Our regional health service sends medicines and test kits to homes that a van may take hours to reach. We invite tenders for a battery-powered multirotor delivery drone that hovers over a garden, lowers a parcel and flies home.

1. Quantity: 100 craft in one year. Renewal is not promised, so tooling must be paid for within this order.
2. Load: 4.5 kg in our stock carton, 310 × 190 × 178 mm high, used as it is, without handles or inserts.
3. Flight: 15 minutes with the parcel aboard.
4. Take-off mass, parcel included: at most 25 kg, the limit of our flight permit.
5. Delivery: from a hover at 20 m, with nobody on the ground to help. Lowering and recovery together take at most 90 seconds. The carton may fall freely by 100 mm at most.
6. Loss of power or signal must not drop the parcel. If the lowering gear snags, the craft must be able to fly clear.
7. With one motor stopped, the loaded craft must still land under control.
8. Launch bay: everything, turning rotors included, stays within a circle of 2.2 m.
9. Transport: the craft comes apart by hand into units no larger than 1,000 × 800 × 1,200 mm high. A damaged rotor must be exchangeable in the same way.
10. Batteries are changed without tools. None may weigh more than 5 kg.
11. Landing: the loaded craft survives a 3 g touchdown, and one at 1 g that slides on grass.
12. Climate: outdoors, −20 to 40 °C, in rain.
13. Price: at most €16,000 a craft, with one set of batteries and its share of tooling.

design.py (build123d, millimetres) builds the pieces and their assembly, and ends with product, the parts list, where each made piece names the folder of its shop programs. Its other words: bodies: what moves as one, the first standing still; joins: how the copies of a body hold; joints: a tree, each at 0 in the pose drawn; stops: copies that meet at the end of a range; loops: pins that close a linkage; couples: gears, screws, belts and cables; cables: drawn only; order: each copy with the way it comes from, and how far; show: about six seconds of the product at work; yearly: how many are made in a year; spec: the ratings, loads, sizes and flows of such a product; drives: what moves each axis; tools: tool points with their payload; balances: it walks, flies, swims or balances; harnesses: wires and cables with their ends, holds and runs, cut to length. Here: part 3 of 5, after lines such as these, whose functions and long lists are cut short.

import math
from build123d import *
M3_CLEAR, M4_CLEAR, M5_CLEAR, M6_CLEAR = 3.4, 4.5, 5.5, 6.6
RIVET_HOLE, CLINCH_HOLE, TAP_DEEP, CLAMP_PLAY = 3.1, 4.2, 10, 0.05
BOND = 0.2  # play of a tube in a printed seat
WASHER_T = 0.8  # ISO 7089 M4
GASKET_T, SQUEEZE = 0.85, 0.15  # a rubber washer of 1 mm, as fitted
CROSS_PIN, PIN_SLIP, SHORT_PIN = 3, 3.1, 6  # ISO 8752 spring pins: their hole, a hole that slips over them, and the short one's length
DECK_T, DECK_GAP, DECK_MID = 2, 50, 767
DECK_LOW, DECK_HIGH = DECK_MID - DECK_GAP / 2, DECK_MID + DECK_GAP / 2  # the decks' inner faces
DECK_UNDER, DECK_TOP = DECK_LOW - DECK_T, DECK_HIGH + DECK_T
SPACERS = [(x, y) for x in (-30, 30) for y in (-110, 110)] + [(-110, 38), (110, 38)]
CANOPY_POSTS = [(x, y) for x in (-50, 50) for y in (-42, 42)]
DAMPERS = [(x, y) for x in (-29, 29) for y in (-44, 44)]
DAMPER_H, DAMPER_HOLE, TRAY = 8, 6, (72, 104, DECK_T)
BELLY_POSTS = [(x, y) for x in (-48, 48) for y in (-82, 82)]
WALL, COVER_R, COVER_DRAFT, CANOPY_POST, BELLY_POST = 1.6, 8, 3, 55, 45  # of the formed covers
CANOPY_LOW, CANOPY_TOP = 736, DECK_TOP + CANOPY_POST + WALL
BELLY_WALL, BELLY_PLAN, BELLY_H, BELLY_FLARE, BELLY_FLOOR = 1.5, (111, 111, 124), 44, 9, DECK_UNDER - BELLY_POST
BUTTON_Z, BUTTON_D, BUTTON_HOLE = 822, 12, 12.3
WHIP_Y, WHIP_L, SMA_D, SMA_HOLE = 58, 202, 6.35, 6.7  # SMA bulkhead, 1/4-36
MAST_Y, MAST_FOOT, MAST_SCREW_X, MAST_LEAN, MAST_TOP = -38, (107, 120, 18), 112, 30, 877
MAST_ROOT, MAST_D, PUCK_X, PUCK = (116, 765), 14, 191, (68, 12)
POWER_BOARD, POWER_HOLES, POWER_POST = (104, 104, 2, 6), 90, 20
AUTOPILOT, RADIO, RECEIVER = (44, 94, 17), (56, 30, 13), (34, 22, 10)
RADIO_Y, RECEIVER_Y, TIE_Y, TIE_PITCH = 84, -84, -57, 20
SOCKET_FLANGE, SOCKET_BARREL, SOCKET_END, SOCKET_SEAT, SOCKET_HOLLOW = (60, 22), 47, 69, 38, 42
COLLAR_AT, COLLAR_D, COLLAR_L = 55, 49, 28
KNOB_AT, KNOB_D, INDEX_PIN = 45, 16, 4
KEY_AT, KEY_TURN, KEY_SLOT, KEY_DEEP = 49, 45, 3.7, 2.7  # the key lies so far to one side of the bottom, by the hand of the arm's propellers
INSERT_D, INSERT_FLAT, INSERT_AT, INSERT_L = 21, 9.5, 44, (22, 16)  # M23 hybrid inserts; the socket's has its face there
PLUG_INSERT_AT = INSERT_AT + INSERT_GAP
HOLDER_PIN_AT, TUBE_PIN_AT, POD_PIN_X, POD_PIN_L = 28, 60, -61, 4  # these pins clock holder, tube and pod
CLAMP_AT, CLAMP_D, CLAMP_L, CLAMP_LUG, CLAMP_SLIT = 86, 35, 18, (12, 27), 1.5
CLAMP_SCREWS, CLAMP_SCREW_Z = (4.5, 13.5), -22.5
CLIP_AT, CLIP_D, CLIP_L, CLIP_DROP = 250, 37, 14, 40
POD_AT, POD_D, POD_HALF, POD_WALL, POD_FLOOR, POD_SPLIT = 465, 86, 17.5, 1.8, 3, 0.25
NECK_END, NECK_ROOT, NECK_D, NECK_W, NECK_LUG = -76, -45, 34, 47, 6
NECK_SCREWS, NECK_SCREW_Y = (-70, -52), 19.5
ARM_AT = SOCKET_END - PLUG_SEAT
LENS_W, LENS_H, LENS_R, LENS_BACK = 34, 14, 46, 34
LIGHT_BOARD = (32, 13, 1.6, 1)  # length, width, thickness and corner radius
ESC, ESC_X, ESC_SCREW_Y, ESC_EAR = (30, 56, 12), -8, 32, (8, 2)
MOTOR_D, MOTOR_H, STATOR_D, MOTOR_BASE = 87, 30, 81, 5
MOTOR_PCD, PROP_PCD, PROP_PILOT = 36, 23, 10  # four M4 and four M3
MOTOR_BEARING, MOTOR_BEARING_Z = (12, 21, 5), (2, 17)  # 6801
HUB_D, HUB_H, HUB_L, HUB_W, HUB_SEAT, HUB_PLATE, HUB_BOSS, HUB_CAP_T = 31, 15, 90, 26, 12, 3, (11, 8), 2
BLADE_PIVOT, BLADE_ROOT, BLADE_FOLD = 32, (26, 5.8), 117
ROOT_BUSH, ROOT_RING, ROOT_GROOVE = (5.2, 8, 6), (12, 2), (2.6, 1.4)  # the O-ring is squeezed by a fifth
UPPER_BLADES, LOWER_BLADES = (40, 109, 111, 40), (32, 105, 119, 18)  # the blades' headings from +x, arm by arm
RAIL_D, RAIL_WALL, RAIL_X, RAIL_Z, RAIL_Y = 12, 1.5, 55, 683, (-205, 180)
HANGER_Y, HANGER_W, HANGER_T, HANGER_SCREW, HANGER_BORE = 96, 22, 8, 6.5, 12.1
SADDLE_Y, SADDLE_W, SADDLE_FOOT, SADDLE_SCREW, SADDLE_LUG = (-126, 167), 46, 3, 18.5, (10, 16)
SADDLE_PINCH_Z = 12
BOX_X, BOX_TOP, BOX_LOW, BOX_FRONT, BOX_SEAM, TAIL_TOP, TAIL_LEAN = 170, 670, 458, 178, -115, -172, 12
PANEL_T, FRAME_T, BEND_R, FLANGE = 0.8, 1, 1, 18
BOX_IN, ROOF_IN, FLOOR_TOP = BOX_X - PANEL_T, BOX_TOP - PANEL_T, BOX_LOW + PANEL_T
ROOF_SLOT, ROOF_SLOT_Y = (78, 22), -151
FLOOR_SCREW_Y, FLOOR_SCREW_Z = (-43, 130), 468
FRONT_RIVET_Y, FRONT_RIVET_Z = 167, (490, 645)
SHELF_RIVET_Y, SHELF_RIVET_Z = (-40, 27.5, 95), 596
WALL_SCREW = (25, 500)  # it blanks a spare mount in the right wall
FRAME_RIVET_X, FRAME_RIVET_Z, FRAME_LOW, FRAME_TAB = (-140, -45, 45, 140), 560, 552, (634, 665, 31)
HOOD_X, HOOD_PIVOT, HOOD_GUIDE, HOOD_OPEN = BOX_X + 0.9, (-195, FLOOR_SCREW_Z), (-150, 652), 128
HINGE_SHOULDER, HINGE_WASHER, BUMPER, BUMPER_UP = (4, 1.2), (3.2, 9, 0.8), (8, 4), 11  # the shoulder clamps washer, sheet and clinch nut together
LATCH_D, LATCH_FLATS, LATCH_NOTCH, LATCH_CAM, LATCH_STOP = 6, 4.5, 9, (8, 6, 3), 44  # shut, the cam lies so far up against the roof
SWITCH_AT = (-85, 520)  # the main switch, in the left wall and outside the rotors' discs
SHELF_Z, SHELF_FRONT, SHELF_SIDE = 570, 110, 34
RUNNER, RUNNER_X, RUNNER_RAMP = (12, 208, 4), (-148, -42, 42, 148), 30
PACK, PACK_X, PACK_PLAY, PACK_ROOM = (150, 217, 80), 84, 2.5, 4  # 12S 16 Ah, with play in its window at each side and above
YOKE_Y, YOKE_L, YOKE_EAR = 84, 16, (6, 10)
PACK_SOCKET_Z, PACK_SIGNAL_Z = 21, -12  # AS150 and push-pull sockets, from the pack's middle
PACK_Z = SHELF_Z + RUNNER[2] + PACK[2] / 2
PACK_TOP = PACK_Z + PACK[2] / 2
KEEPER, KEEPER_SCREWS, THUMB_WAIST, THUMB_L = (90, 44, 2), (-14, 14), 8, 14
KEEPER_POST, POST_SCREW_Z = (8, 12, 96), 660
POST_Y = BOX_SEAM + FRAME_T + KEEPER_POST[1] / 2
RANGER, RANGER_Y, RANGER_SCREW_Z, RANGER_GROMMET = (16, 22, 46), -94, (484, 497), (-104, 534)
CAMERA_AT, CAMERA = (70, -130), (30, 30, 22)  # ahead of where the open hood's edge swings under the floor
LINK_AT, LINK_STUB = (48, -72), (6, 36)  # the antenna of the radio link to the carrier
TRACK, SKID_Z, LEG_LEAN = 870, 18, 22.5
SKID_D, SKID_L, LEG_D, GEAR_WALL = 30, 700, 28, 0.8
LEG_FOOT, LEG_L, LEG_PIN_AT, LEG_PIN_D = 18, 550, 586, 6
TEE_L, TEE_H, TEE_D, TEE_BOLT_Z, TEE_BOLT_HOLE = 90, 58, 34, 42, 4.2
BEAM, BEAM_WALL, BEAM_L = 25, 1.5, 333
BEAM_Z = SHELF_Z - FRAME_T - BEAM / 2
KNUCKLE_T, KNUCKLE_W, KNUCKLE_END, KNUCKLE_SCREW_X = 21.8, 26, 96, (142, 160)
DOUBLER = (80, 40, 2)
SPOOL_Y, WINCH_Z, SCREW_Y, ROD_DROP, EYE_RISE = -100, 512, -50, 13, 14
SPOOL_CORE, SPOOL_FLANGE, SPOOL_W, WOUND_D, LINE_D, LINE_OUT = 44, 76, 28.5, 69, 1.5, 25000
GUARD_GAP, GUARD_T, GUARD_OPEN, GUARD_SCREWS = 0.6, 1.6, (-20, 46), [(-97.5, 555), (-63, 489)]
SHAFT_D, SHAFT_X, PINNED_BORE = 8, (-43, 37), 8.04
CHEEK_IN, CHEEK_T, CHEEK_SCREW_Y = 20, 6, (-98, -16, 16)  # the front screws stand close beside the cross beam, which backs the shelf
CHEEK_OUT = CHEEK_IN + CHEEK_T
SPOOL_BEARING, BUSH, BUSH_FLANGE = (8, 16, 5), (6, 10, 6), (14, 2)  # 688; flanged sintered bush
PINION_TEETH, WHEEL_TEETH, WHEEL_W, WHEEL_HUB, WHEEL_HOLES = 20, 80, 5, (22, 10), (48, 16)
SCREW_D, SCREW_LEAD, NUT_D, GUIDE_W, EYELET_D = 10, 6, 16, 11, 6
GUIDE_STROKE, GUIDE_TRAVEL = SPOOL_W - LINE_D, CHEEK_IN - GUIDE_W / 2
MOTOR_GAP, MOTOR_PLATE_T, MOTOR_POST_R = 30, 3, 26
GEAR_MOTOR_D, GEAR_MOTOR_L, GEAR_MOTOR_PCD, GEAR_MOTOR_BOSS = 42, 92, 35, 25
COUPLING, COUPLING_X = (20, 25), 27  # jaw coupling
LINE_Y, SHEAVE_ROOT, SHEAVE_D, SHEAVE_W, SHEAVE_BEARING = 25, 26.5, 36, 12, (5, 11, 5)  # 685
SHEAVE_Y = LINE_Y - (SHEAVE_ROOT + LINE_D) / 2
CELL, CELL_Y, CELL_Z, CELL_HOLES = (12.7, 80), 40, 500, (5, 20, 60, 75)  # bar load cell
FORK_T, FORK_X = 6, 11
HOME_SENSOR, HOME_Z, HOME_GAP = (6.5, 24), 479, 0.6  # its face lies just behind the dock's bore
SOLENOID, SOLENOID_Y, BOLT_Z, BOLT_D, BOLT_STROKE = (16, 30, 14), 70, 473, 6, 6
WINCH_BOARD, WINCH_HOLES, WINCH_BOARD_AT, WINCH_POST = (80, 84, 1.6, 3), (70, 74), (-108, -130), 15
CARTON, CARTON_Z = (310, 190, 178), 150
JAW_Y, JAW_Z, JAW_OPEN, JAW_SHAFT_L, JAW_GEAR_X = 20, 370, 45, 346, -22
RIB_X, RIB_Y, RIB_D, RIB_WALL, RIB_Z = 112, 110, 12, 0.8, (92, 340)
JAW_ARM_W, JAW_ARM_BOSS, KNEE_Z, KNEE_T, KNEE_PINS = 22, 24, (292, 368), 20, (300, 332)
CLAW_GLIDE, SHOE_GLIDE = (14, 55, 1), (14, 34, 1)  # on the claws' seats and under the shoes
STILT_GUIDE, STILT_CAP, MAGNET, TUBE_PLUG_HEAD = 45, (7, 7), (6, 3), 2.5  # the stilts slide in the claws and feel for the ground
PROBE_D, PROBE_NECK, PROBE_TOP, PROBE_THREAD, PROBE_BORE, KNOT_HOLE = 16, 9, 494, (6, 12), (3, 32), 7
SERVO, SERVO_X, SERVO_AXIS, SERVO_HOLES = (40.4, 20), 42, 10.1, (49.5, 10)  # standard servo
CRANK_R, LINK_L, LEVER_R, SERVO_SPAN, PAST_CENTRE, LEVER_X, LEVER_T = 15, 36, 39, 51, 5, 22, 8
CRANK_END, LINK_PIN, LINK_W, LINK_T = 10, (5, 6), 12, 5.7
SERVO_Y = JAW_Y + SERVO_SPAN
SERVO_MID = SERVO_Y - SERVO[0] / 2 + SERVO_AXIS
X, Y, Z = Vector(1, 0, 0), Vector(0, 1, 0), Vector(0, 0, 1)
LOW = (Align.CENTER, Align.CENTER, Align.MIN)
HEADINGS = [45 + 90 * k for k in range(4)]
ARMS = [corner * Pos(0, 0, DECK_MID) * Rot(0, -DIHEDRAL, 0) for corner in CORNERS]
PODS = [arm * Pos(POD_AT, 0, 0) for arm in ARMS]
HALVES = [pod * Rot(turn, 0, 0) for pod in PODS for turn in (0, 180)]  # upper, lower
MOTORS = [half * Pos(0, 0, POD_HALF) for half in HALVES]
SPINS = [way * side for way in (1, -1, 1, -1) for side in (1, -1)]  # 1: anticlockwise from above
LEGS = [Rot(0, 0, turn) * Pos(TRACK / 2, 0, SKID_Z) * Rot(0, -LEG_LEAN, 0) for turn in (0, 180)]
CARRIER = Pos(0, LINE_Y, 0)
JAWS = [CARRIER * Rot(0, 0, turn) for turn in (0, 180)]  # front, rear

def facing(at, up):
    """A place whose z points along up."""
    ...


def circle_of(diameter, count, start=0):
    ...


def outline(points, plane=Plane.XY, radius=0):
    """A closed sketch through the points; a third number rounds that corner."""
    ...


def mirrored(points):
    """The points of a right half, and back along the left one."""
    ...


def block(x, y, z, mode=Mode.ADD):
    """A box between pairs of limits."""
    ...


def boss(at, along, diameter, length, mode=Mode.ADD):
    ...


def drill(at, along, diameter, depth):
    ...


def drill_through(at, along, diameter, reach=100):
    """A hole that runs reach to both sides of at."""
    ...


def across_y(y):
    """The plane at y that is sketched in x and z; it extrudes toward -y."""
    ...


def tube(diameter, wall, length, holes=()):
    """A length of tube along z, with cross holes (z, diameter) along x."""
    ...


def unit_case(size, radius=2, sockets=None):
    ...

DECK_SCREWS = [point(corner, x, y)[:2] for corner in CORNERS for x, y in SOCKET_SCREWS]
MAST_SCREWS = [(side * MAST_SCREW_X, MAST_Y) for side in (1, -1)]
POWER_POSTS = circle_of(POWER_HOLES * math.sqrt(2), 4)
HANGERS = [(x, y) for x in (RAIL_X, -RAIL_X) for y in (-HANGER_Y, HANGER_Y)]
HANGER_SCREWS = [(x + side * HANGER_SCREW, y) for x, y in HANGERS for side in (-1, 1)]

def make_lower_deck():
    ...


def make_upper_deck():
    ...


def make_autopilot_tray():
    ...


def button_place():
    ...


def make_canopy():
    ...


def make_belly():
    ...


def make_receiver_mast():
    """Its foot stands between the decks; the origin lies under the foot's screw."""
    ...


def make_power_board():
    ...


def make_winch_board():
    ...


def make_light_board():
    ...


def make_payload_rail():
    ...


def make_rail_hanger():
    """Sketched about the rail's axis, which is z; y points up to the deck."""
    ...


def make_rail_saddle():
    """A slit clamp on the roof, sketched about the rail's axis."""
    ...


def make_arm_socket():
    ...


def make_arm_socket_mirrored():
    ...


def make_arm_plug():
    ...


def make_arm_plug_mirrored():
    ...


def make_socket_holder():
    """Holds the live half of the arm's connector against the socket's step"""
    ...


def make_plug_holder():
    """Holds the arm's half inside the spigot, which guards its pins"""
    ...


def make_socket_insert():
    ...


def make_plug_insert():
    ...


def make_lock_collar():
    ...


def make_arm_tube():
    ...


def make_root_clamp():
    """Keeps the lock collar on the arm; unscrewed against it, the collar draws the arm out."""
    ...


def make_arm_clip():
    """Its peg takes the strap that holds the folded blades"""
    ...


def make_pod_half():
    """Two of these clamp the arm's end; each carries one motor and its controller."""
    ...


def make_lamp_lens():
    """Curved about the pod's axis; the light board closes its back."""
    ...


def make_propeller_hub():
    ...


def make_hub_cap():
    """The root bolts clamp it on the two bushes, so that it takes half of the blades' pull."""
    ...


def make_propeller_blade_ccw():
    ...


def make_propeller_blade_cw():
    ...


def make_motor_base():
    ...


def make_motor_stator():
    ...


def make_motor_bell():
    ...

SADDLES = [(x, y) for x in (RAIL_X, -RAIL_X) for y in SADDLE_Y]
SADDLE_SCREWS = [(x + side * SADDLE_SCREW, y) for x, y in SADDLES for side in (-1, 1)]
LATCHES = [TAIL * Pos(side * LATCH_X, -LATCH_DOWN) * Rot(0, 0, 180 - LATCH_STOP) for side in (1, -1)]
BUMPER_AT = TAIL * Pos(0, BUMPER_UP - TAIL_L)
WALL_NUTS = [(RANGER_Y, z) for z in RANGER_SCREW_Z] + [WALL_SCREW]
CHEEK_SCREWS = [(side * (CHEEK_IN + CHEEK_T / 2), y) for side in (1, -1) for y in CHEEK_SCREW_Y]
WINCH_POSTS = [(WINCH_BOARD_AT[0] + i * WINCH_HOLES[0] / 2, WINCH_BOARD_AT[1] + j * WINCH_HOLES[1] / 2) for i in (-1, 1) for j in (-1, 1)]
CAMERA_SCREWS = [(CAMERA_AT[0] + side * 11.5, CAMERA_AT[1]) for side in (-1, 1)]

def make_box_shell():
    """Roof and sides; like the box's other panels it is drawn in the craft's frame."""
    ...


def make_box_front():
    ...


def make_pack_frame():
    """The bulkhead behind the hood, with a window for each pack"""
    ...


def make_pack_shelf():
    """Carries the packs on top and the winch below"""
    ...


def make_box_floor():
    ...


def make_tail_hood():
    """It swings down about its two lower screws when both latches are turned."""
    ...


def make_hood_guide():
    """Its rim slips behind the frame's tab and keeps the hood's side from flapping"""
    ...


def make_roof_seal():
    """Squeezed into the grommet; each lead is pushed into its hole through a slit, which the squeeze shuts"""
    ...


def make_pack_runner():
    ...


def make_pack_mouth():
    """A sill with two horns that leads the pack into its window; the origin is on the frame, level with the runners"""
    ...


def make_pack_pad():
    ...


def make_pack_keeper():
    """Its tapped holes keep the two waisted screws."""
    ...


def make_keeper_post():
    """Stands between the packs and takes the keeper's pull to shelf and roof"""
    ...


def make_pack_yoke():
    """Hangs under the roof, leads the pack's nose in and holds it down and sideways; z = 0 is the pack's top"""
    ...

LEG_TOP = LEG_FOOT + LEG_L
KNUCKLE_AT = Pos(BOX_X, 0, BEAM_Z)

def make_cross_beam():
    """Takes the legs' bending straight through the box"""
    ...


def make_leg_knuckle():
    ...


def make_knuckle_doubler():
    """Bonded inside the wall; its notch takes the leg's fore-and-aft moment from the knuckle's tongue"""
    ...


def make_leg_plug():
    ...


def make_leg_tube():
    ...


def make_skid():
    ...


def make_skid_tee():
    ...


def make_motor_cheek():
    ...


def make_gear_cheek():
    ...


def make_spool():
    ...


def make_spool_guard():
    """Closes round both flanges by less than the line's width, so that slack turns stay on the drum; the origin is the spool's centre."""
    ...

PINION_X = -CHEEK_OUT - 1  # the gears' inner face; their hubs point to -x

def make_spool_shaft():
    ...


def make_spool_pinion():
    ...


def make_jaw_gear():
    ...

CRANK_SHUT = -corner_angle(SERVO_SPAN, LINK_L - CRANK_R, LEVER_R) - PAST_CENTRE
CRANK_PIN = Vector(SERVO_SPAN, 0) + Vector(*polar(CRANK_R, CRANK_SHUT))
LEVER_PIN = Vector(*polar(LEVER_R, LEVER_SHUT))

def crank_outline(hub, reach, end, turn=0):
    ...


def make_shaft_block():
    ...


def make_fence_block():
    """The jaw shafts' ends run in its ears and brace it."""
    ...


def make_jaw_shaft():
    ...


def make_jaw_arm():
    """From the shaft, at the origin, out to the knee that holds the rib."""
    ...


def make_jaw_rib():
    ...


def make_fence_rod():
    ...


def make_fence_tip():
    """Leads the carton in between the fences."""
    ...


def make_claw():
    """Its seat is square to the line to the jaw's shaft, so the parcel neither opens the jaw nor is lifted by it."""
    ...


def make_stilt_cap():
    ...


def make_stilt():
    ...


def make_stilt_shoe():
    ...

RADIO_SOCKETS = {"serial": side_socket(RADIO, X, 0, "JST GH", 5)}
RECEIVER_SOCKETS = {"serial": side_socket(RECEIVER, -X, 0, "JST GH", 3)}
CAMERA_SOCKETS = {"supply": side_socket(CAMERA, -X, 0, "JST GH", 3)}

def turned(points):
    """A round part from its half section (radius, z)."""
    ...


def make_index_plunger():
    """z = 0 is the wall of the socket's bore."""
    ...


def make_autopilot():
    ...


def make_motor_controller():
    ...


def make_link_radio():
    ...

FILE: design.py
def make_damper():
    neck, low, high = DAMPER_HOLE / 2, -DECK_T, DAMPER_H + DECK_T
    return turned([(1, low - 1.5), (4, low - 1.5), (4, low), (neck, low), (neck, 0), (4.5, 0), (6.5, DAMPER_H / 2, 4), (4.5, DAMPER_H), (neck, DAMPER_H),
                   (neck, high), (4, high), (4, high + 1.5), (1, high + 1.5)])


def make_satellite_receiver():
    return turned([(0, 0), (PUCK[0] / 2 - 6, 0), (PUCK[0] / 2, 3, 2), (PUCK[0] / 2, 9, 3), (PUCK[0] / 2 - 12, PUCK[1], 20), (0, PUCK[1])])


def make_whip():
    """With its SMA bulkhead; z = 0 is the canopy's top."""
    return turned([(0, -10), (SMA_D / 2, -10), (SMA_D / 2, 0), (6, 0), (6, 22), (5, 26), (4.5, 120), (2.2, WHIP_L, 2), (0, WHIP_L)])


def make_push_button():
    return turned([(0, -18), (5, -18), (5, -12), (BUTTON_D / 2, -12), (BUTTON_D / 2, 0), (7, 0), (6.5, 1.5), (4.5, 1.5), (4.5, 1.8), (0, 1.8)])


def make_battery_pack():
    with BuildPart() as pack:
        Box(*PACK)
        fillet(pack.edges().filter_by(Axis.Y), 5)
        with BuildSketch(across_y(-PACK[1] / 2)), Locations((0, PACK_SOCKET_Z)):
            RectangleRounded(25.4, 12.4, 0.5)
            with GridLocations(12.5, 0, 2, 1):
                Circle(5, mode=Mode.SUBTRACT)
                Circle(3.5)
        extrude(amount=-14.2, mode=Mode.SUBTRACT)
        drill((0, -PACK[1] / 2, PACK_SIGNAL_Z), Y, 12.4, 10.2)
        boss((0, -PACK[1] / 2, PACK_SIGNAL_Z), Y, 6, 11)
        block((-40, 40), (-PACK[1] / 2 - 18, 0), (-34, -26))  # handle
        block((-32, 32), (-PACK[1] / 2 - 13, -PACK[1] / 2), (-34, -26), Mode.SUBTRACT)
    return pack.part


def make_rangefinder():
    with BuildPart() as ranger:
        add(unit_case(RANGER, 3))
        for z in RANGER_SCREW_Z:
            drill_through((0, 0, z - BOX_LOW), X, M3_CLEAR)
        for y in (-5, 5):
            drill((0, y, 0), Z, 8, 2)
    return ranger.part


def make_camera():
    with BuildPart() as camera:
        add(unit_case(CAMERA, 3, CAMERA_SOCKETS))
        boss((0, 0, 0), -Z, 14, 3)
        for x, _ in CAMERA_SCREWS:
            drill((x - CAMERA_AT[0], 0, 0), Z, 3, 9)
    return camera.part


def grommet(length, width):
    with BuildPart() as ring:
        for z, grow, height in ((0, 4, 1.5), (-PANEL_T, 0, PANEL_T), (-PANEL_T - 1.5, 4, 1.5), (-3, -3, 6)):
            with BuildSketch(Plane.XY.offset(z)):
                SlotOverall(length + grow, width + grow) if length > width else Circle((width + grow) / 2)
            extrude(amount=height, mode=Mode.SUBTRACT if grow < 0 else Mode.ADD)
    return ring.part


def make_hood_latch():
    """z = 0 is the hood's face; the wing lies along the cam."""
    end = -2 * PANEL_T - LATCH_CAM[2]
    with BuildPart() as latch:
        boss((0, 0, GASKET_T), Z, 12, 2)
        extrude(outline(mirrored([(5, GASKET_T + 2), (7, GASKET_T + 9, 2)]), Plane.XZ), amount=1.25, both=True)
        boss((0, 0, end), Z, LATCH_D, GASKET_T - end)
        for side in (1, -1):
            block((-LATCH_D, LATCH_D), (side * LATCH_FLATS / 2, side * LATCH_D), (end, -PANEL_T), Mode.SUBTRACT)
        drill((0, 0, end), Z, 3, 6.8)
    return latch.part


def make_latch_cam():
    """Its hub bears on the hood's inside, and its tongue behind the roof's lip."""
    reach, width, thick = LATCH_CAM
    with BuildPart() as cam:
        with BuildSketch(Plane.XY.offset(-2 * PANEL_T)), Locations((reach / 2, 0)):
            SlotCenterToCenter(reach, width)
        extrude(amount=-thick)
        chamfer(cam.edges().group_by(Axis.Z)[-1], 0.8)
        boss((0, 0, -PANEL_T), -Z, LATCH_NOTCH - 1, PANEL_T + thick)
        with BuildSketch():
            Circle(LATCH_D / 2 + 0.05)
            Rectangle(2 * LATCH_D, LATCH_FLATS + 0.1, mode=Mode.INTERSECT)
        extrude(amount=-2 * thick, mode=Mode.SUBTRACT)
    return cam.part


def make_hood_bumper():
    r, end = BUMPER[0] / 2, -PANEL_T - BUMPER[1]
    return turned([(0, 2), (2, 2), (3.5, 0), (2, 0), (2, -PANEL_T), (r, -PANEL_T), (r, end), (0, end)])


def make_lock_pin():
    with BuildPart() as pin:
        r, tip = LEG_PIN_D / 2, -KNUCKLE_T - 7
        revolve(outline([(0, tip), (r - 1, tip), (r, tip + 1), (r, 0), (5.5, 0), (5.5, 24), (10, 28), (10, 36, 2), (3.5, 36), (3.5, 42), (0, 42)], Plane.XZ), Axis.Z)
        with Locations((0, r - 0.8, -KNUCKLE_T - 1.2), (0, 0.8 - r, -KNUCKLE_T - 1.2)):
            Sphere(1.3)
    return pin.part


def make_skid_cap():
    return turned([(0, -4), (SKID_Z, -4, 5), (SKID_Z, 40, 1), (SKID_D / 2 - 0.4, 40), (SKID_D / 2 - 0.4, 0), (0, 0)])


def tube_plug(length, oversize):
    rib = (RIB_D + oversize) / 2 - RIB_WALL
    return turned([(0, -TUBE_PLUG_HEAD), (RIB_D / 2, -TUBE_PLUG_HEAD, 2), (RIB_D / 2, 0), (rib, 0), (rib, 8), (rib - 1, length), (0, length)])


def make_gear_motor():
    with BuildPart() as motor:
        r = GEAR_MOTOR_D / 2
        revolve(outline([(0, -GEAR_MOTOR_L), (r - 2, -GEAR_MOTOR_L), (r - 2, 10 - GEAR_MOTOR_L), (r, 10 - GEAR_MOTOR_L), (r, -37), (r - 0.5, -36.5), (r, -36), (r, 0),
                         (GEAR_MOTOR_BOSS / 2, 0), (GEAR_MOTOR_BOSS / 2, 2.5), (SHAFT_D / 2 + 0.05, 2.5), (SHAFT_D / 2 + 0.05, -8), (0, -8)], Plane.XZ), Axis.Z)
        for x, y in circle_of(GEAR_MOTOR_PCD, 4, 45):
            drill((x, y, 0), -Z, 4, 8)
    return motor.part


def make_gear_motor_shaft():
    with BuildPart() as shaft:
        boss((0, 0, -7.9), Z, SHAFT_D, 24.9)
        block((-5, 5), (SHAFT_D / 2 - 1, SHAFT_D), (5, 18), Mode.SUBTRACT)
    return shaft.part


def make_coupling():
    with BuildPart() as coupling:
        Cylinder(COUPLING[0] / 2, COUPLING[1], align=LOW)
        Hole(SHAFT_D / 2 + 0.01)
        for z in (5, COUPLING[1] - 5):
            drill((0, 0, z), Y, 4, COUPLING[0])
        for z, turn in ((9, 0), (COUPLING[1] - 9, 90)):  # the gaps at the jaws' tips
            with Locations((0, 0, z)), PolarLocations(COUPLING[0] / 2, 2, turn):
                Box(9, 9, 1, mode=Mode.SUBTRACT)
    return coupling.part


def make_reversing_screw():
    """Its right-hand and left-hand grooves meet at both ends."""
    half, journal, rise = CHEEK_IN - 0.2, BUSH[0] / 2 - 0.02, SCREW_LEAD / 2
    with BuildPart() as screw:
        revolve(outline([(0, SHAFT_X[0] - 1), (journal, SHAFT_X[0] - 1), (journal, -half), (SCREW_D / 2, -half), (SCREW_D / 2, half), (journal, half),
                         (journal, CHEEK_OUT), (0, CHEEK_OUT)], Plane.XZ), Axis.Z)
        block((-5, 5), (journal - 0.5, 5), (SHAFT_X[0] - 1, SHAFT_X[0] + 10), Mode.SUBTRACT)
        for left, deep in ((False, 1.2), (True, 1.1)):
            path = Edge.make_helix(SCREW_LEAD, rise, SCREW_D / 2, lefthand=left)
            groove = sweep(outline([(SCREW_D / 2 + x, z) for x, z in ((-deep, -0.6), (0.5, -0.6), (0.5, 0.6), (-deep, 0.6))], Plane.XZ),
                           path, is_frenet=True, mode=Mode.PRIVATE)
            for k in range(round(GUIDE_STROKE / rise)):
                add(Pos(0, 0, k * rise - GUIDE_STROKE / 2) * Rot(0, 0, 180 * k + 50 + 8 * left) * groove, mode=Mode.SUBTRACT)
    return screw.part


def make_load_cell():
    side, length = CELL
    with BuildPart() as cell:
        block((-side / 2, side / 2), (0, length), (0, side))
        for y in (-3.5, 3.5):
            drill_through((0, length / 2 + y, side / 2), X, 9.5)
        for y in CELL_HOLES:
            drill_through((0, y, 0), Z, 4)
    return cell.part


def make_solenoid():
    """The bolt's axis is y, through the origin."""
    with BuildPart() as solenoid:
        Box(*SOLENOID)
        drill((0, -SOLENOID[1] / 2, 0), Y, BOLT_D + 0.1, 27)
        drill((0, -4, 0), Y, 9, 2 + BOLT_STROKE)
        for y in (-7.5, 7.5):
            drill((0, y, -SOLENOID[2] / 2), Z, 3, 3.6)
    return solenoid.part


def make_lock_bolt():
    tip = LINE_Y + PROBE_NECK / 2 + 0.2 - SOLENOID_Y
    with BuildPart() as bolt:
        boss((0, tip, 0), Y, BOLT_D, 5 - tip)
        boss((0, -4, 0), Y, 8.8, 2)
    return bolt.part


def make_servo_case():
    """z = 0 is the ears' underside, on the output's axis."""
    middle = SERVO_Y - SERVO_MID
    with BuildPart() as case:
        block((-SERVO_AXIS, SERVO[0] - SERVO_AXIS), (-SERVO[1] / 2, SERVO[1] / 2), (-26.7, 10))
        fillet(case.edges().filter_by(Axis.Z), 1)
        with BuildSketch(), Locations((middle, 0)):
            RectangleRounded(SERVO_HOLES[0] + 6, SERVO[1], 1.6)
            with GridLocations(*SERVO_HOLES, 2, 2):
                Circle(M3_CLEAR / 2, mode=Mode.SUBTRACT)
        extrude(amount=2.5)
        boss((0, 0, 10), Z, 13, 1.6)
        drill((0, 0, 5), Z, 6, 7)
    return case.part


def servo_spline(z):
    """The 25-tooth spline of standard servos."""
    return outline([p for pair in zip(circle_of(5.9, 25), circle_of(5.3, 25, 180 / 25)) for p in pair], Plane.XY.offset(z))


def make_servo_output():
    with BuildPart() as output:
        boss((0, 0, 5.1), Z, 5.9, 6.9)
        extrude(servo_spline(12), amount=3.5)
        drill((0, 0, 10), Z, 3, 6)
    return output.part


def make_servo_arm():
    with BuildPart() as arm:
        extrude(crank_outline(13, CRANK_R, CRANK_END), amount=LEVER_T)
        Hole(M3_CLEAR / 2)
        with Locations((CRANK_R, 0)):
            Hole(4 / 2)
        extrude(servo_spline(0), amount=3.6, mode=Mode.SUBTRACT)
        drill((0, 0, LEVER_T), -Z, 6.2, 2)
    return arm.part


def make_carton():
    with BuildPart() as carton:
        Box(*CARTON, align=LOW)
        with Locations((0, 0, 3)):
            Box(*[size - 6 for size in CARTON], align=LOW, mode=Mode.SUBTRACT)
        block((-CARTON[0], CARTON[0]), (-1, 1), (CARTON[2] - 1.5, CARTON[2]), Mode.SUBTRACT)  # where the flaps meet
    return carton.part


# ---------------------------------------------------------------- standard parts

def screw(head, d, length, key, key_deep):
    """head: the half section from the shank's top to the crown."""
    with BuildPart() as part:
        revolve(outline([(0, -length), (0.38 * d, -length), (d / 2, 0.12 * d - length), *head, (0, head[-1][1])], Plane.XZ), Axis.Z)
        with BuildSketch(Plane.XY.offset(head[-1][1])):
            RegularPolygon(key / 2, 6, major_radius=False)
        extrude(amount=-key_deep, mode=Mode.SUBTRACT)
    return part.part


def cap_screw(d, length):
    head, key = {3: (5.5, 2.5), 4: (7, 3), 5: (8.5, 4), 6: (10, 5)}[d]
    return screw([(d / 2, 0), (head / 2, 0), (head / 2, 0.9 * d), (0.45 * head, d)], d, length, key, 0.55 * d)


def button_screw(d, length):
    return screw([(d / 2, 0), (0.95 * d, 0), (0.95 * d, 0.08 * d), (0.75 * d, 0.36 * d), (0.42 * d, 0.55 * d)], d, length, 0.5 * d + 0.5, 0.33 * d)


def sunk_screw(d, length):
    return screw([(d / 2, -0.62 * d), (1.12 * d, 0)], d, length, 0.5 * d + 0.5, 0.44 * d)


def set_screw(d, length):
    return screw([(d / 2, 0)], d, length, d / 2, d / 2)


def shoulder_screw(d, length, shoulder, head):
    """z = 0 is the shoulder's seat; shoulder and head are diameter and length."""
    return screw([(d / 2, 0), (shoulder[0] / 2, 0), (shoulder[0] / 2, shoulder[1]), (head[0] / 2, shoulder[1]), (head[0] / 2, shoulder[1] + head[1])], d, length, d / 2 + 0.5, 2)


def tapping_screw(length):
    return turned([(0, -length), (0.3, -length), (1.45, 2.3 - length), (1.45, 0), (2.75, 0), (2.75, 1.4), (1.8, 2.4), (1.2, 2.4), (0, 1.1)])


def thumb_screw():
    return turned([(0, -THUMB_L), (2, -THUMB_L), (2, -THUMB_WAIST), (1.45, -THUMB_WAIST), (1.45, 0), (4, 0), (4, 6), (8, 6), (8, 9.5), (0, 9.5)])


def nut(d, flats, height, insert=0):
    with BuildPart() as part:
        with BuildSketch():
            RegularPolygon(flats / 2, 6, major_radius=False)
        extrude(amount=height)
        if insert:
            Cylinder(0.46 * flats, height + insert, align=LOW)
        Hole(d / 2)
    return part.part


def clinch_nut():
    return turned([(1.5, -0.75), (CLINCH_HOLE / 2, -0.75), (CLINCH_HOLE / 2, 0), (3.15, 0), (3.15, 1.5), (1.5, 1.5)])


def rivet(grip):
    return turned([(0, 1.8), (1.6, 1.3), (2.6, 0), (1.5, 0), (1.5, -grip), (2.6, -grip), (1.6, -grip - 1.3), (0, -grip - 1.8)])


def ring(bore, outside, width):
    return tube(outside, (outside - bore) / 2, width)


def make_traverse_bush():
    (bore, outside, length), (flange, thick) = BUSH, BUSH_FLANGE
    with BuildPart() as bush:
        with Locations((0, 0, thick - length)):
            Cylinder(outside / 2, length, align=LOW)
        Cylinder(flange / 2, thick, align=LOW)
        Cylinder(bore / 2, 3 * length, mode=Mode.SUBTRACT)
        rims = bush.edges().filter_by(GeomType.CIRCLE).group_by(Axis.Z)
        chamfer(rims[0] + rims[-1], 0.3)
    return bush.part


def o_ring(bore, cord):
    with BuildPart() as part:
        Torus((bore + cord) / 2, cord / 2)
    return part.part


def bearing_rings(bore, outside, width):
    step = 0.32 * (outside - bore)
    return ring(bore, bore + step, width), ring(bore + step + 0.1, outside, width)


# ---------------------------------------------------------------- places

def along_x(x, y, z):
    return Pos(x, y, z) * Plane.YZ.location


def gear_place(at, along, teeth):
    return Plane(at, Z, along).location * Rot(0, 0, -90 / teeth)


def on_top(places, z):
    return [Pos(x, y, z) for x, y in places]


def underneath(places, z):
    return [facing((x, y, z), -Z) for x, y in places]


def both_sides(x, places, inward=False):
    """Places (y, z) on the right wall, then on the left."""
    return [facing((side * x, y, z), X * (-side if inward else side)) for side in (1, -1) for y, z in places]


FLIP = Rot(180, 0, 0)
ROTORS = [motor * Rot(0, 0, (UPPER_BLADES[k // 2] - HEADINGS[k // 2]) if k % 2 == 0 else (HEADINGS[k // 2] - LOWER_BLADES[k // 2])) for k, motor in enumerate(MOTORS)]
HUBS = [rotor * Pos(0, 0, MOTOR_H) for rotor in ROTORS]
CAP_Z = HUB_SEAT + ROOT_BUSH[2]
PIVOTS = [hub * Rot(0, 0, turn) * Pos(BLADE_PIVOT, 0, HUB_SEAT) for hub in HUBS for turn in (0, 180)]
ROOTS = [pivot * Pos(0, 0, ROOT_BUSH[2] / 2) * Rot(180 * (j // 2 % 2), 0, 0) * Pos(0, 0, (BLADE_ROOT[1] - ROOT_BUSH[2]) / 2) for j, pivot in enumerate(PIVOTS)]
BLADES = {spin: [root for j, root in enumerate(ROOTS) if SPINS[j // 2] == spin] for spin in (1, -1)}
CONTROLLERS = [half * Pos(ESC_X, 0, POD_HALF - POD_FLOOR - ESC[2]) for half in HALVES]
POWER_AT = Pos(0, 0, DECK_LOW + POWER_POST) * Rot(0, 0, HEADINGS[0])
TRAY_TOP = DECK_TOP + DAMPER_H + TRAY[2]
PACKS = [Pos(side * PACK_X, BOX_SEAM + PACK[1] / 2, PACK_Z) for side in (1, -1)]
FLOOR_SCREWS = [(y, FLOOR_SCREW_Z) for y in FLOOR_SCREW_Y]
FRONT_RIVETS = both_sides(BOX_X, [(FRONT_RIVET_Y, z) for z in FRONT_RIVET_Z])
SHELF_RIVETS = both_sides(BOX_X, [(y, SHELF_RIVET_Z) for y in SHELF_RIVET_Y])
FRAME_RIVETS = [facing((x, BOX_SEAM, FRAME_RIVET_Z), -Y) for x in FRAME_RIVET_X]
SPOOL_AT = Pos(0, SPOOL_Y, WINCH_Z)
PLATE_X = CHEEK_OUT + MOTOR_GAP
GEAR_MOTOR_AT = Plane((PLATE_X + MOTOR_PLATE_T, SPOOL_Y, WINCH_Z), -Y, -X).location
WHEEL_AT = gear_place((PINION_X - 1.5, SCREW_Y, WINCH_Z), -X, WHEEL_TEETH)
SPOOL_BEARINGS = [along_x(x, SPOOL_Y, WINCH_Z) for x in (CHEEK_IN, -CHEEK_IN - SPOOL_BEARING[2])]
SHEAVE_BEARINGS = [along_x(x, SHEAVE_Y, WINCH_Z) for x in (SHEAVE_W / 2 - SHEAVE_BEARING[2], -SHEAVE_W / 2)]
CELL_SEATS = on_top([(0, CELL_Y + y) for y in CELL_HOLES[:2]], CELL_Z + CELL[0] + FORK_T) + underneath([(0, CELL_Y + y) for y in CELL_HOLES[2:]], CELL_Z - FORK_T)
SERVO_AT = CARRIER * Plane((SERVO_X, SERVO_Y, JAW_Z), -Y, -X).location
CRANK_AT = CARRIER * Plane((LEVER_X + LEVER_T, SERVO_Y, JAW_Z), Y.rotate(Axis.X, CRANK_SHUT), -X).location
LEVER_AT = CARRIER * along_x(LEVER_X, JAW_Y, JAW_Z)
LINK_PINS = [LEVER_AT * Pos(pin) * FLIP for pin in (CRANK_PIN, LEVER_PIN)]
LINK_PLACE = LEVER_AT * Plane(CRANK_PIN - Z * LINK_PIN[1] / 2, LEVER_PIN - CRANK_PIN, Z).location
SWITCH_PLACE = facing((-BOX_X, *SWITCH_AT), -X)
HOME_AT = facing((0, LINE_Y - PROBE_D / 2 - HOME_GAP, HOME_Z), -Y)
RIBS = [jaw * Pos(side * RIB_X, RIB_Y, 0) for jaw in JAWS for side in (1, -1)]
JAW_ARMS = [rib * Pos(0, JAW_Y - RIB_Y, JAW_Z) for rib in RIBS]
SENSING_RIBS, PLAIN_RIBS = RIBS[1:3], RIBS[::3]
JAW_AXES = (LINE_Y + JAW_Y, LINE_Y - JAW_Y)

if __name__ == "__main__":
    socket, plug, collar, plunger, arm_tube = make_arm_socket(), make_arm_plug(), make_lock_collar(), make_index_plunger(), make_arm_tube()
    root_clamp, arm_clip, pod_half, lens, light_board = make_root_clamp(), make_arm_clip(), make_pod_half(), make_lamp_lens(), make_light_board()
    motor_base, stator, bell, motor_bearing, controller = make_motor_base(), make_motor_stator(), make_motor_bell(), ring(*MOTOR_BEARING), make_motor_controller()

    hub, hub_cap, blade_ccw, blade_cw = make_propeller_hub(), make_hub_cap(), make_propeller_blade_ccw(), make_propeller_blade_cw()
    mast, puck, damper, rail, hanger, saddle = make_receiver_mast(), make_satellite_receiver(), make_damper(), make_payload_rail(), make_rail_hanger(), make_rail_saddle()
    runner, pad, yoke, pack, doubler = make_pack_runner(), make_pack_pad(), make_pack_yoke(), make_battery_pack(), make_knuckle_doubler()
    knuckle, leg_plug, leg_tube, tee, skid, skid_cap, lock_pin = make_leg_knuckle(), make_leg_plug(), make_leg_tube(), make_skid_tee(), make_skid(), make_skid_cap(), make_lock_pin()
    shaft_block, fence_block, fence_rod, jaw_shaft, jaw_gear = make_shaft_block(), make_fence_block(), make_fence_rod(), make_jaw_shaft(), make_jaw_gear()
    jaw_arm, jaw_rib, claw, stilt, shoe = make_jaw_arm(), make_jaw_rib(), make_claw(), make_stilt(), make_stilt_shoe()
    m3x6, m3x8, m3x12, m3x20, m4x8, m5x16 = button_screw(3, 6), button_screw(3, 8), cap_screw(3, 12), button_screw(3, 20), button_screw(4, 8), button_screw(5, 16)
    m4x16, m4x45, m4x60, sunk, grub, tapping, thumb = cap_screw(4, 16), cap_screw(4, 45), cap_screw(4, 60), sunk_screw(4, 8), set_screw(4, 6), tapping_screw(9.5), thumb_screw()
    lock_nut, clinch, spring_pin, arm_pin = nut(4, 7, 3.2, 1.8), clinch_nut(), ring(1.8, CROSS_PIN, 16), ring(1.8, CROSS_PIN, JAW_ARM_BOSS)
    spacer, power_post, winch_post = ring(3, 6, DECK_GAP), ring(3, 6, POWER_POST), ring(3, 6, WINCH_POST)
    canopy_post, belly_post, seal, push_button = ring(3, 6, CANOPY_POST), ring(3, 6, BELLY_POST), ring(3, 7, GASKET_T + SQUEEZE), make_push_button()
    motor_spacer, bush, spool_rings, sheave_rings = ring(4, 10, MOTOR_GAP), make_traverse_bush(), bearing_rings(*SPOOL_BEARING), bearing_rings(*SHEAVE_BEARING)
    root_bush, root_ring, washer, m3x10, long_sunk = ring(*ROOT_BUSH), o_ring(*ROOT_RING), ring(4.3, 9, WASHER_T), cap_screw(3, 10), sunk_screw(4, 12)
    front_rivet, shelf_rivet, frame_rivet = [rivet(grip) for grip in (2 * PANEL_T, PANEL_T + FRAME_T, 2 * FRAME_T)]
    other_socket, other_plug, socket_holder, plug_holder = make_arm_socket_mirrored(), make_arm_plug_mirrored(), make_socket_holder(), make_plug_holder()
    socket_insert, plug_insert, short_pin, pod_pin = make_socket_insert(), make_plug_insert(), ring(1.8, CROSS_PIN, SHORT_PIN), ring(1.8, CROSS_PIN, POD_PIN_L)
    pack_mouth, hood_guide, latch, latch_cam, latch_washer = make_pack_mouth(), make_hood_guide(), make_hood_latch(), make_latch_cam(), ring(LATCH_D, 12, GASKET_T + SQUEEZE)
    hinge_screw, hinge_washer, link_screw = shoulder_screw(3, 4, HINGE_SHOULDER, (8, 1.5)), ring(*HINGE_WASHER), shoulder_screw(4, 8, LINK_PIN, (9, 4))
    short_tapping, long_tapping, button_washer, button_nut = tapping_screw(6.5), tapping_screw(13), ring(BUTTON_D, 15, GASKET_T + SQUEEZE), nut(BUTTON_D, 14, 3)
    fence_tip, stilt_cap, magnet, rib_plug, feeler_switch = make_fence_tip(), make_stilt_cap(), tube(MAGNET[0], 0, MAGNET[1]), tube_plug(9, 0.4), tube_plug(18, -BOND)
    claw_glide, shoe_glide = unit_case(CLAW_GLIDE), unit_case(SHOE_GLIDE)
    assembly = Compound(children=[
        Pos(0, 0, DECK_UNDER) * make_lower_deck(),  # Lower deck-1
        Pos(0, 0, DECK_HIGH) * make_upper_deck(),  # Upper deck-1
        *[place * m4x8 for place in underneath(DECK_SCREWS, DECK_UNDER) + on_top(DECK_SCREWS, DECK_TOP)],  # Deck screw
        *[place * spacer for place in on_top(SPACERS, DECK_LOW)],  # Deck spacer
        *[place * canopy_post for place in on_top(CANOPY_POSTS, DECK_TOP)],  # Canopy post
        *[place * m3x8 for place in underneath(SPACERS + POWER_POSTS, DECK_UNDER)],  # Lower deck screw
        *[place * m3x8 for place in on_top(SPACERS, DECK_TOP) + underneath(CANOPY_POSTS, DECK_HIGH)],  # Upper deck screw
        *[place * power_post for place in on_top(POWER_POSTS, DECK_LOW)],  # Power board post
        POWER_AT * make_power_board(),  # Power board-1
        *[place * m3x8 for place in on_top(POWER_POSTS, DECK_LOW + POWER_POST + POWER_BOARD[2])],  # Power board screw
        *[place * damper for place in on_top(DAMPERS, DECK_TOP)],  # Tray damper
        Pos(0, 0, TRAY_TOP - TRAY[2]) * make_autopilot_tray(),  # Autopilot tray-1
        Pos(0, 0, TRAY_TOP) * make_autopilot(),  # Autopilot-1
        Pos(0, RADIO_Y, DECK_TOP) * unit_case(RADIO, sockets=RADIO_SOCKETS),  # Telemetry radio-1
        Pos(0, RECEIVER_Y, DECK_TOP) * unit_case(RECEIVER, sockets=RECEIVER_SOCKETS),  # Control receiver-1
        *[Pos(x, y, DECK_LOW) * Rot(0, 0, 180 * (x < 0)) * mast for x, y in MAST_SCREWS],  # Receiver mast
        *[place * tapping for place in underneath(MAST_SCREWS, DECK_UNDER) + on_top(MAST_SCREWS, DECK_TOP)],  # Mast screw
        *[Pos(side * PUCK_X, MAST_Y, MAST_TOP) * puck for side in (1, -1)],  # Satellite receiver
        Pos(0, 0, CANOPY_LOW) * make_canopy(),  # Canopy-1
        *[place * seal for place in on_top(CANOPY_POSTS, CANOPY_TOP - SQUEEZE)],  # Canopy washer
        *[place * m3x8 for place in on_top(CANOPY_POSTS, CANOPY_TOP + GASKET_T)],  # Canopy screw
        Pos(0, WHIP_Y, CANOPY_TOP - SQUEEZE) * ring(SMA_D, 12, GASKET_T + SQUEEZE),  # Antenna washer-1
        Pos(0, WHIP_Y, CANOPY_TOP + GASKET_T) * make_whip(),  # Whip antenna-1
        Pos(0, WHIP_Y, CANOPY_TOP - WALL) * FLIP * nut(SMA_D, 8, 2),  # Antenna nut-1
        button_place() * Pos(0, 0, -SQUEEZE) * button_washer,  # Button washer-1
        button_place() * Pos(0, 0, GASKET_T) * push_button,  # Arming button-1
        button_place() * Pos(0, 0, -WALL) * FLIP * button_nut,  # Button nut-1
        *[place * belly_post for place in on_top(BELLY_POSTS, BELLY_FLOOR)],  # Belly post
        Pos(0, 0, BELLY_FLOOR - BELLY_WALL) * make_belly(),  # Belly-1
        *[place * m3x8 for place in on_top(BELLY_POSTS, DECK_LOW) + underneath(BELLY_POSTS, BELLY_FLOOR - BELLY_WALL)],  # Belly screw
        *[Pos(x, y, RAIL_Z) * Rot(0, 0, 180 * (x < 0)) * Rot(90, 0, 0) * hanger for x, y in HANGERS],  # Rail hanger
        *[place * m3x8 for place in on_top(HANGER_SCREWS, DECK_LOW)],  # Hanger screw
        *[place * grub for place in both_sides(RAIL_X + RAIL_D / 2 + 6, [(-HANGER_Y, RAIL_Z), (HANGER_Y, RAIL_Z)])],  # Hanger set screw
        *[facing((side * RAIL_X, RAIL_Y[0], RAIL_Z), Y) * rail for side in (1, -1)],  # Payload rail
        *[Pos(x, y, RAIL_Z) * Rot(0, 0, 180 * (x < 0)) * Rot(90, 0, 0) * saddle for x, y in SADDLES],  # Rail saddle
        *[place * m3x10 for place in both_sides(RAIL_X + SADDLE_LUG[0] / 2, [(y, RAIL_Z + SADDLE_PINCH_Z) for y in SADDLE_Y])],  # Saddle pinch screw
        *[place * m3x8 for place in on_top(SADDLE_SCREWS, BOX_TOP + SADDLE_FOOT)],  # Saddle screw

        *[arm * socket for arm in ARMS[::2]],  # Arm socket
        *[arm * other_socket for arm in ARMS[1::2]],  # Arm socket mirrored
        *[arm * Rot((-1) ** k * KEY_TURN, 0, 0) * Pos(KEY_AT, 0, -SOCKET_BARREL / 2) * short_pin for k, arm in enumerate(ARMS)],  # Key pin
        *[arm * socket_holder for arm in ARMS],  # Socket holder
        *[arm * Pos(HOLDER_PIN_AT, 0, -SOCKET_BARREL / 2) * short_pin for arm in ARMS],  # Holder pin
        *[arm * Pos(INSERT_AT, 0, 0) * socket_insert for arm in ARMS],  # Socket insert
        *[arm * Pos(PLUG_INSERT_AT, 0, 0) * plug_insert for arm in ARMS],  # Plug insert
        *[arm * plug_holder for arm in ARMS],  # Plug holder
        *[arm * Pos(TUBE_PIN_AT, 0, 0.3 - SOCKET_SEAT / 2) * short_pin for arm in ARMS],  # Tube pin
        *[arm * Pos(KNOB_AT, 0, SOCKET_SEAT / 2) * plunger for arm in ARMS],  # Index plunger
        *[arm * Pos(SOCKET_END, 0, 0) * plug for arm in ARMS[::2]],  # Arm plug
        *[arm * Pos(SOCKET_END, 0, 0) * other_plug for arm in ARMS[1::2]],  # Arm plug mirrored
        *[arm * Pos(COLLAR_AT, 0, 0) * collar for arm in ARMS],  # Lock collar
        *[arm * along_x(ARM_AT, 0, 0) * Rot(0, 0, 90) * arm_tube for arm in ARMS],  # Arm tube
        *[arm * Pos(CLAMP_AT, 0, 0) * root_clamp for arm in ARMS],  # Root clamp
        *[arm * facing((CLAMP_AT + x, CLAMP_LUG[0] / 2, CLAMP_SCREW_Z), Y) * m3x12 for arm in ARMS for x in CLAMP_SCREWS],  # Root clamp screw
        *[arm * Pos(CLIP_AT, 0, 0) * arm_clip for arm in ARMS],  # Arm clip
        *[half * pod_half for half in HALVES],  # Pod half
        *[half * Pos(x, NECK_SCREW_Y, NECK_LUG) * m3x12 for half in HALVES for x in NECK_SCREWS],  # Pod screw
        *[place * controller for place in CONTROLLERS],  # Motor controller
        *[place * Pos(0, side * ESC_SCREW_Y, ESC[2] - ESC_EAR[1]) * FLIP * m3x6 for place in CONTROLLERS for side in (1, -1)],  # Controller screw
        *[half * Pos(POD_PIN_X, 0, NECK_D / 2 - POD_PIN_L) * pod_pin for half in HALVES],  # Pod pin
        *[pod * lens for pod in PODS[:2]],  # Green lens
        *[pod * lens for pod in PODS[2:]],  # Red lens
        *[pod * along_x(LENS_BACK - LIGHT_BOARD[2], 0, 0) * light_board for pod in PODS],  # Light board
        *[motor * motor_base for motor in MOTORS],  # Motor base
        *[motor * stator for motor in MOTORS],  # Motor stator
        *[motor * Pos(0, 0, z) * motor_bearing for motor in MOTORS for z in MOTOR_BEARING_Z],  # Motor bearing
        *[rotor * bell for rotor in ROTORS],  # Motor bell
        *[motor * place * sunk for motor in MOTORS for place in underneath(circle_of(MOTOR_PCD, 4, 45), -POD_FLOOR)],  # Motor screw
        *[place * hub for place in HUBS],  # Propeller hub
        *[place * Pos(0, 0, CAP_Z) * hub_cap for place in HUBS],  # Hub cap
        *[place * root_bush for place in PIVOTS],  # Root bush
        *[place * Pos(0, 0, (ROOT_BUSH[2] - ROOT_GROOVE[1]) / 2) * root_ring for place in ROOTS],  # Friction ring
        *[place * blade_ccw for place in BLADES[1]],  # Propeller blade CCW
        *[place * blade_cw for place in BLADES[-1]],  # Propeller blade CW
        *[place * Pos(x, y, HUB_H) * m3x20 for place in HUBS for x, y in circle_of(PROP_PCD, 4, 45)],  # Hub screw
        *[place * Pos(side * BLADE_PIVOT, 0, CAP_Z + HUB_CAP_T) * m5x16 for place in HUBS for side in (1, -1)],  # Root bolt

        make_box_shell(),  # Box shell-1
        make_box_front(),  # Box front-1
        make_pack_frame(),  # Pack frame-1
        make_pack_shelf(),  # Pack shelf-1
        make_box_floor(),  # Box floor-1
        make_tail_hood(),  # Tail hood-1
        *[place * front_rivet for place in FRONT_RIVETS],  # Front rivet
        *[place * shelf_rivet for place in SHELF_RIVETS],  # Shelf rivet
        *[place * frame_rivet for place in FRAME_RIVETS],  # Frame rivet
        *[place * clinch for place in underneath([s for s in SADDLE_SCREWS if s[1] > 0], ROOF_IN - PANEL_T)],  # Front clinch nut
        *[place * clinch for place in underneath([s for s in SADDLE_SCREWS if s[1] < 0], ROOF_IN - FRAME_T)],  # Frame clinch nut
        *[facing((BOX_IN, y, z), -X) * clinch for y, z in WALL_NUTS],  # Shell clinch nut
        *[place * clinch for place in both_sides(BOX_IN - PANEL_T, [*FLOOR_SCREWS, HOOD_PIVOT], True) + [facing((0, BOX_FRONT - 2 * PANEL_T, FLOOR_SCREW_Z), -Y)]],  # Floor clinch nut
        *[place * m3x6 for place in both_sides(BOX_X, FLOOR_SCREWS) + [facing((0, BOX_FRONT, FLOOR_SCREW_Z), Y)]],  # Floor screw
        facing((BOX_X, *WALL_SCREW), X) * m3x6,  # Wall screw-1
        *[place * hinge_washer for place in both_sides(BOX_IN, [HOOD_PIVOT])],  # Hinge washer
        *[place * hinge_screw for place in both_sides(BOX_IN + HINGE_WASHER[2], [HOOD_PIVOT])],  # Hinge screw
        *[place * hood_guide for place in both_sides(HOOD_X - PANEL_T, [HOOD_GUIDE], True)],  # Hood guide
        *[place * short_tapping for place in both_sides(HOOD_X, [HOOD_GUIDE])],  # Hood screw
        BUMPER_AT * make_hood_bumper(),  # Hood bumper-1
        *[place * Pos(0, 0, -SQUEEZE) * latch_washer for place in LATCHES],  # Latch washer
        *[place * latch for place in LATCHES],  # Hood latch
        *[place * latch_cam for place in LATCHES],  # Latch cam
        *[place * Pos(0, 0, -2 * PANEL_T - LATCH_CAM[2]) * FLIP * m3x6 for place in LATCHES],  # Latch screw
        SWITCH_PLACE * Pos(0, 0, -SQUEEZE) * button_washer,  # Switch washer-1
        SWITCH_PLACE * Pos(0, 0, GASKET_T) * push_button,  # Main switch-1
        SWITCH_PLACE * Pos(0, 0, -PANEL_T) * FLIP * button_nut,  # Switch nut-1
        Pos(0, ROOF_SLOT_Y, ROOF_IN - 3) * make_roof_seal(),  # Roof seal-1
        Pos(0, ROOF_SLOT_Y, BOX_TOP) * grommet(*ROOF_SLOT),  # Roof grommet-1
        facing((BOX_X, *RANGER_GROMMET), X) * grommet(10, 10),  # Side grommet-1
        *[Pos(x, -3, SHELF_Z) * runner for x in RUNNER_X],  # Pack runner
        *[Pos(side * PACK_X, BOX_SEAM, SHELF_Z + RUNNER[2]) * pack_mouth for side in (1, -1)],  # Pack mouth
        *[Pos(side * PACK_X, SHELF_FRONT - FRAME_T, SHELF_Z + 13) * Rot(90, 0, 0) * pad for side in (1, -1)],  # Pack pad
        *[Pos(side * PACK_X, YOKE_Y, PACK_TOP) * yoke for side in (1, -1)],  # Pack yoke
        Pos(0, POST_Y, SHELF_Z) * make_keeper_post(),  # Keeper post-1
        *[place * m3x8 for place in (facing((0, POST_Y, SHELF_Z - FRAME_T), -Z), facing((0, BOX_SEAM, POST_SCREW_Z), -Y))],  # Keeper post screw
        *[place * pack for place in PACKS],  # Battery pack
        Pos(0, BOX_SEAM, PACK_Z) * Rot(90, 0, 0) * make_pack_keeper(),  # Pack keeper-1
        *[facing((0, BOX_SEAM - KEEPER[2], PACK_Z + z), -Y) * thumb for z in KEEPER_SCREWS],  # Keeper thumb screw
        Pos(BOX_X + RANGER[0] / 2, RANGER_Y, BOX_LOW) * make_rangefinder(),  # Rangefinder-1
        *[facing((BOX_X + RANGER[0], RANGER_Y, z), X) * m3x20 for z in RANGER_SCREW_Z],  # Rangefinder screw
        Pos(*CAMERA_AT, FLOOR_TOP) * make_camera(),  # Drop camera-1
        Pos(*LINK_AT, FLOOR_TOP) * make_link_radio(),  # Link radio-1
        *[place * m3x8 for place in underneath(CAMERA_SCREWS + WINCH_POSTS, BOX_LOW)],  # Floor unit screw
        *[place * winch_post for place in on_top(WINCH_POSTS, FLOOR_TOP)],  # Winch board post
        Pos(*WINCH_BOARD_AT, FLOOR_TOP + WINCH_POST) * make_winch_board(),  # Winch board-1
        *[place * m3x8 for place in on_top(WINCH_POSTS, FLOOR_TOP + WINCH_POST + WINCH_BOARD[2])],  # Winch board screw

        Pos(0, 0, BEAM_Z) * make_cross_beam(),  # Cross beam-1
        *[Rot(0, 0, turn) * KNUCKLE_AT * knuckle for turn in (0, 180)],  # Leg knuckle
        *[along_x(x, 0, BEAM_Z) * doubler for x in (BOX_IN - DOUBLER[2], -BOX_IN)],  # Knuckle doubler
        *[place * m4x8 for place in underneath([(side * x, 0) for side in (1, -1) for x in KNUCKLE_SCREW_X], BEAM_Z - BEAM / 2)],  # Knuckle screw
        *[leg * Pos(0, 0, LEG_TOP) * Rot(0, -90, 0) * leg_plug for leg in LEGS],  # Leg plug
        *[leg * facing((0, KNUCKLE_T / 2, LEG_PIN_AT), Y) * lock_pin for leg in LEGS],  # Ball lock pin
        *[leg * Pos(0, 0, LEG_FOOT) * leg_tube for leg in LEGS],  # Leg tube
        *[leg * tee for leg in LEGS],  # Skid tee
        *[leg * facing((TEE_D / 2 + 0.5, 0, TEE_BOLT_Z), X) * m4x45 for leg in LEGS],  # Tee bolt
        *[leg * facing((-TEE_D / 2 - 0.5, 0, TEE_BOLT_Z), -X) * lock_nut for leg in LEGS],  # Tee nut
        *[leg * facing((0, -SKID_L / 2, 0), Y) * skid for leg in LEGS],  # Skid
        *[leg * facing((0, side * SKID_L / 2, 0), Y * -side) * skid_cap for leg in LEGS for side in (1, -1)],  # Skid cap

        Pos(CHEEK_IN, 0, 0) * make_motor_cheek(),  # Motor cheek-1
        Pos(-CHEEK_IN, 0, 0) * make_gear_cheek(),  # Gear cheek-1
        *[place * tapping for place in on_top(CHEEK_SCREWS, SHELF_Z)],  # Cheek screw
        *[place * spool_rings[0] for place in SPOOL_BEARINGS],  # Spool bearing inner ring
        *[place * spool_rings[1] for place in SPOOL_BEARINGS],  # Spool bearing outer ring
        SPOOL_AT * make_spool_shaft(),  # Spool shaft-1
        SPOOL_AT * make_spool(),  # Spool-1
        SPOOL_AT * Pos(0, 0, -20) * ring(1.8, CROSS_PIN, 40),  # Spool pin-1
        along_x(-SPOOL_W / 2, SPOOL_Y, WINCH_Z) * ring(SPOOL_CORE, WOUND_D, SPOOL_W),  # Wound line-1
        SPOOL_AT * make_spool_guard(),  # Spool guard-1
        *[along_x(CHEEK_OUT, y, z) * long_tapping for y, z in GUARD_SCREWS],  # Guard screw
        gear_place((PINION_X, SPOOL_Y, WINCH_Z), -X, PINION_TEETH) * make_spool_pinion(),  # Spool pinion-1
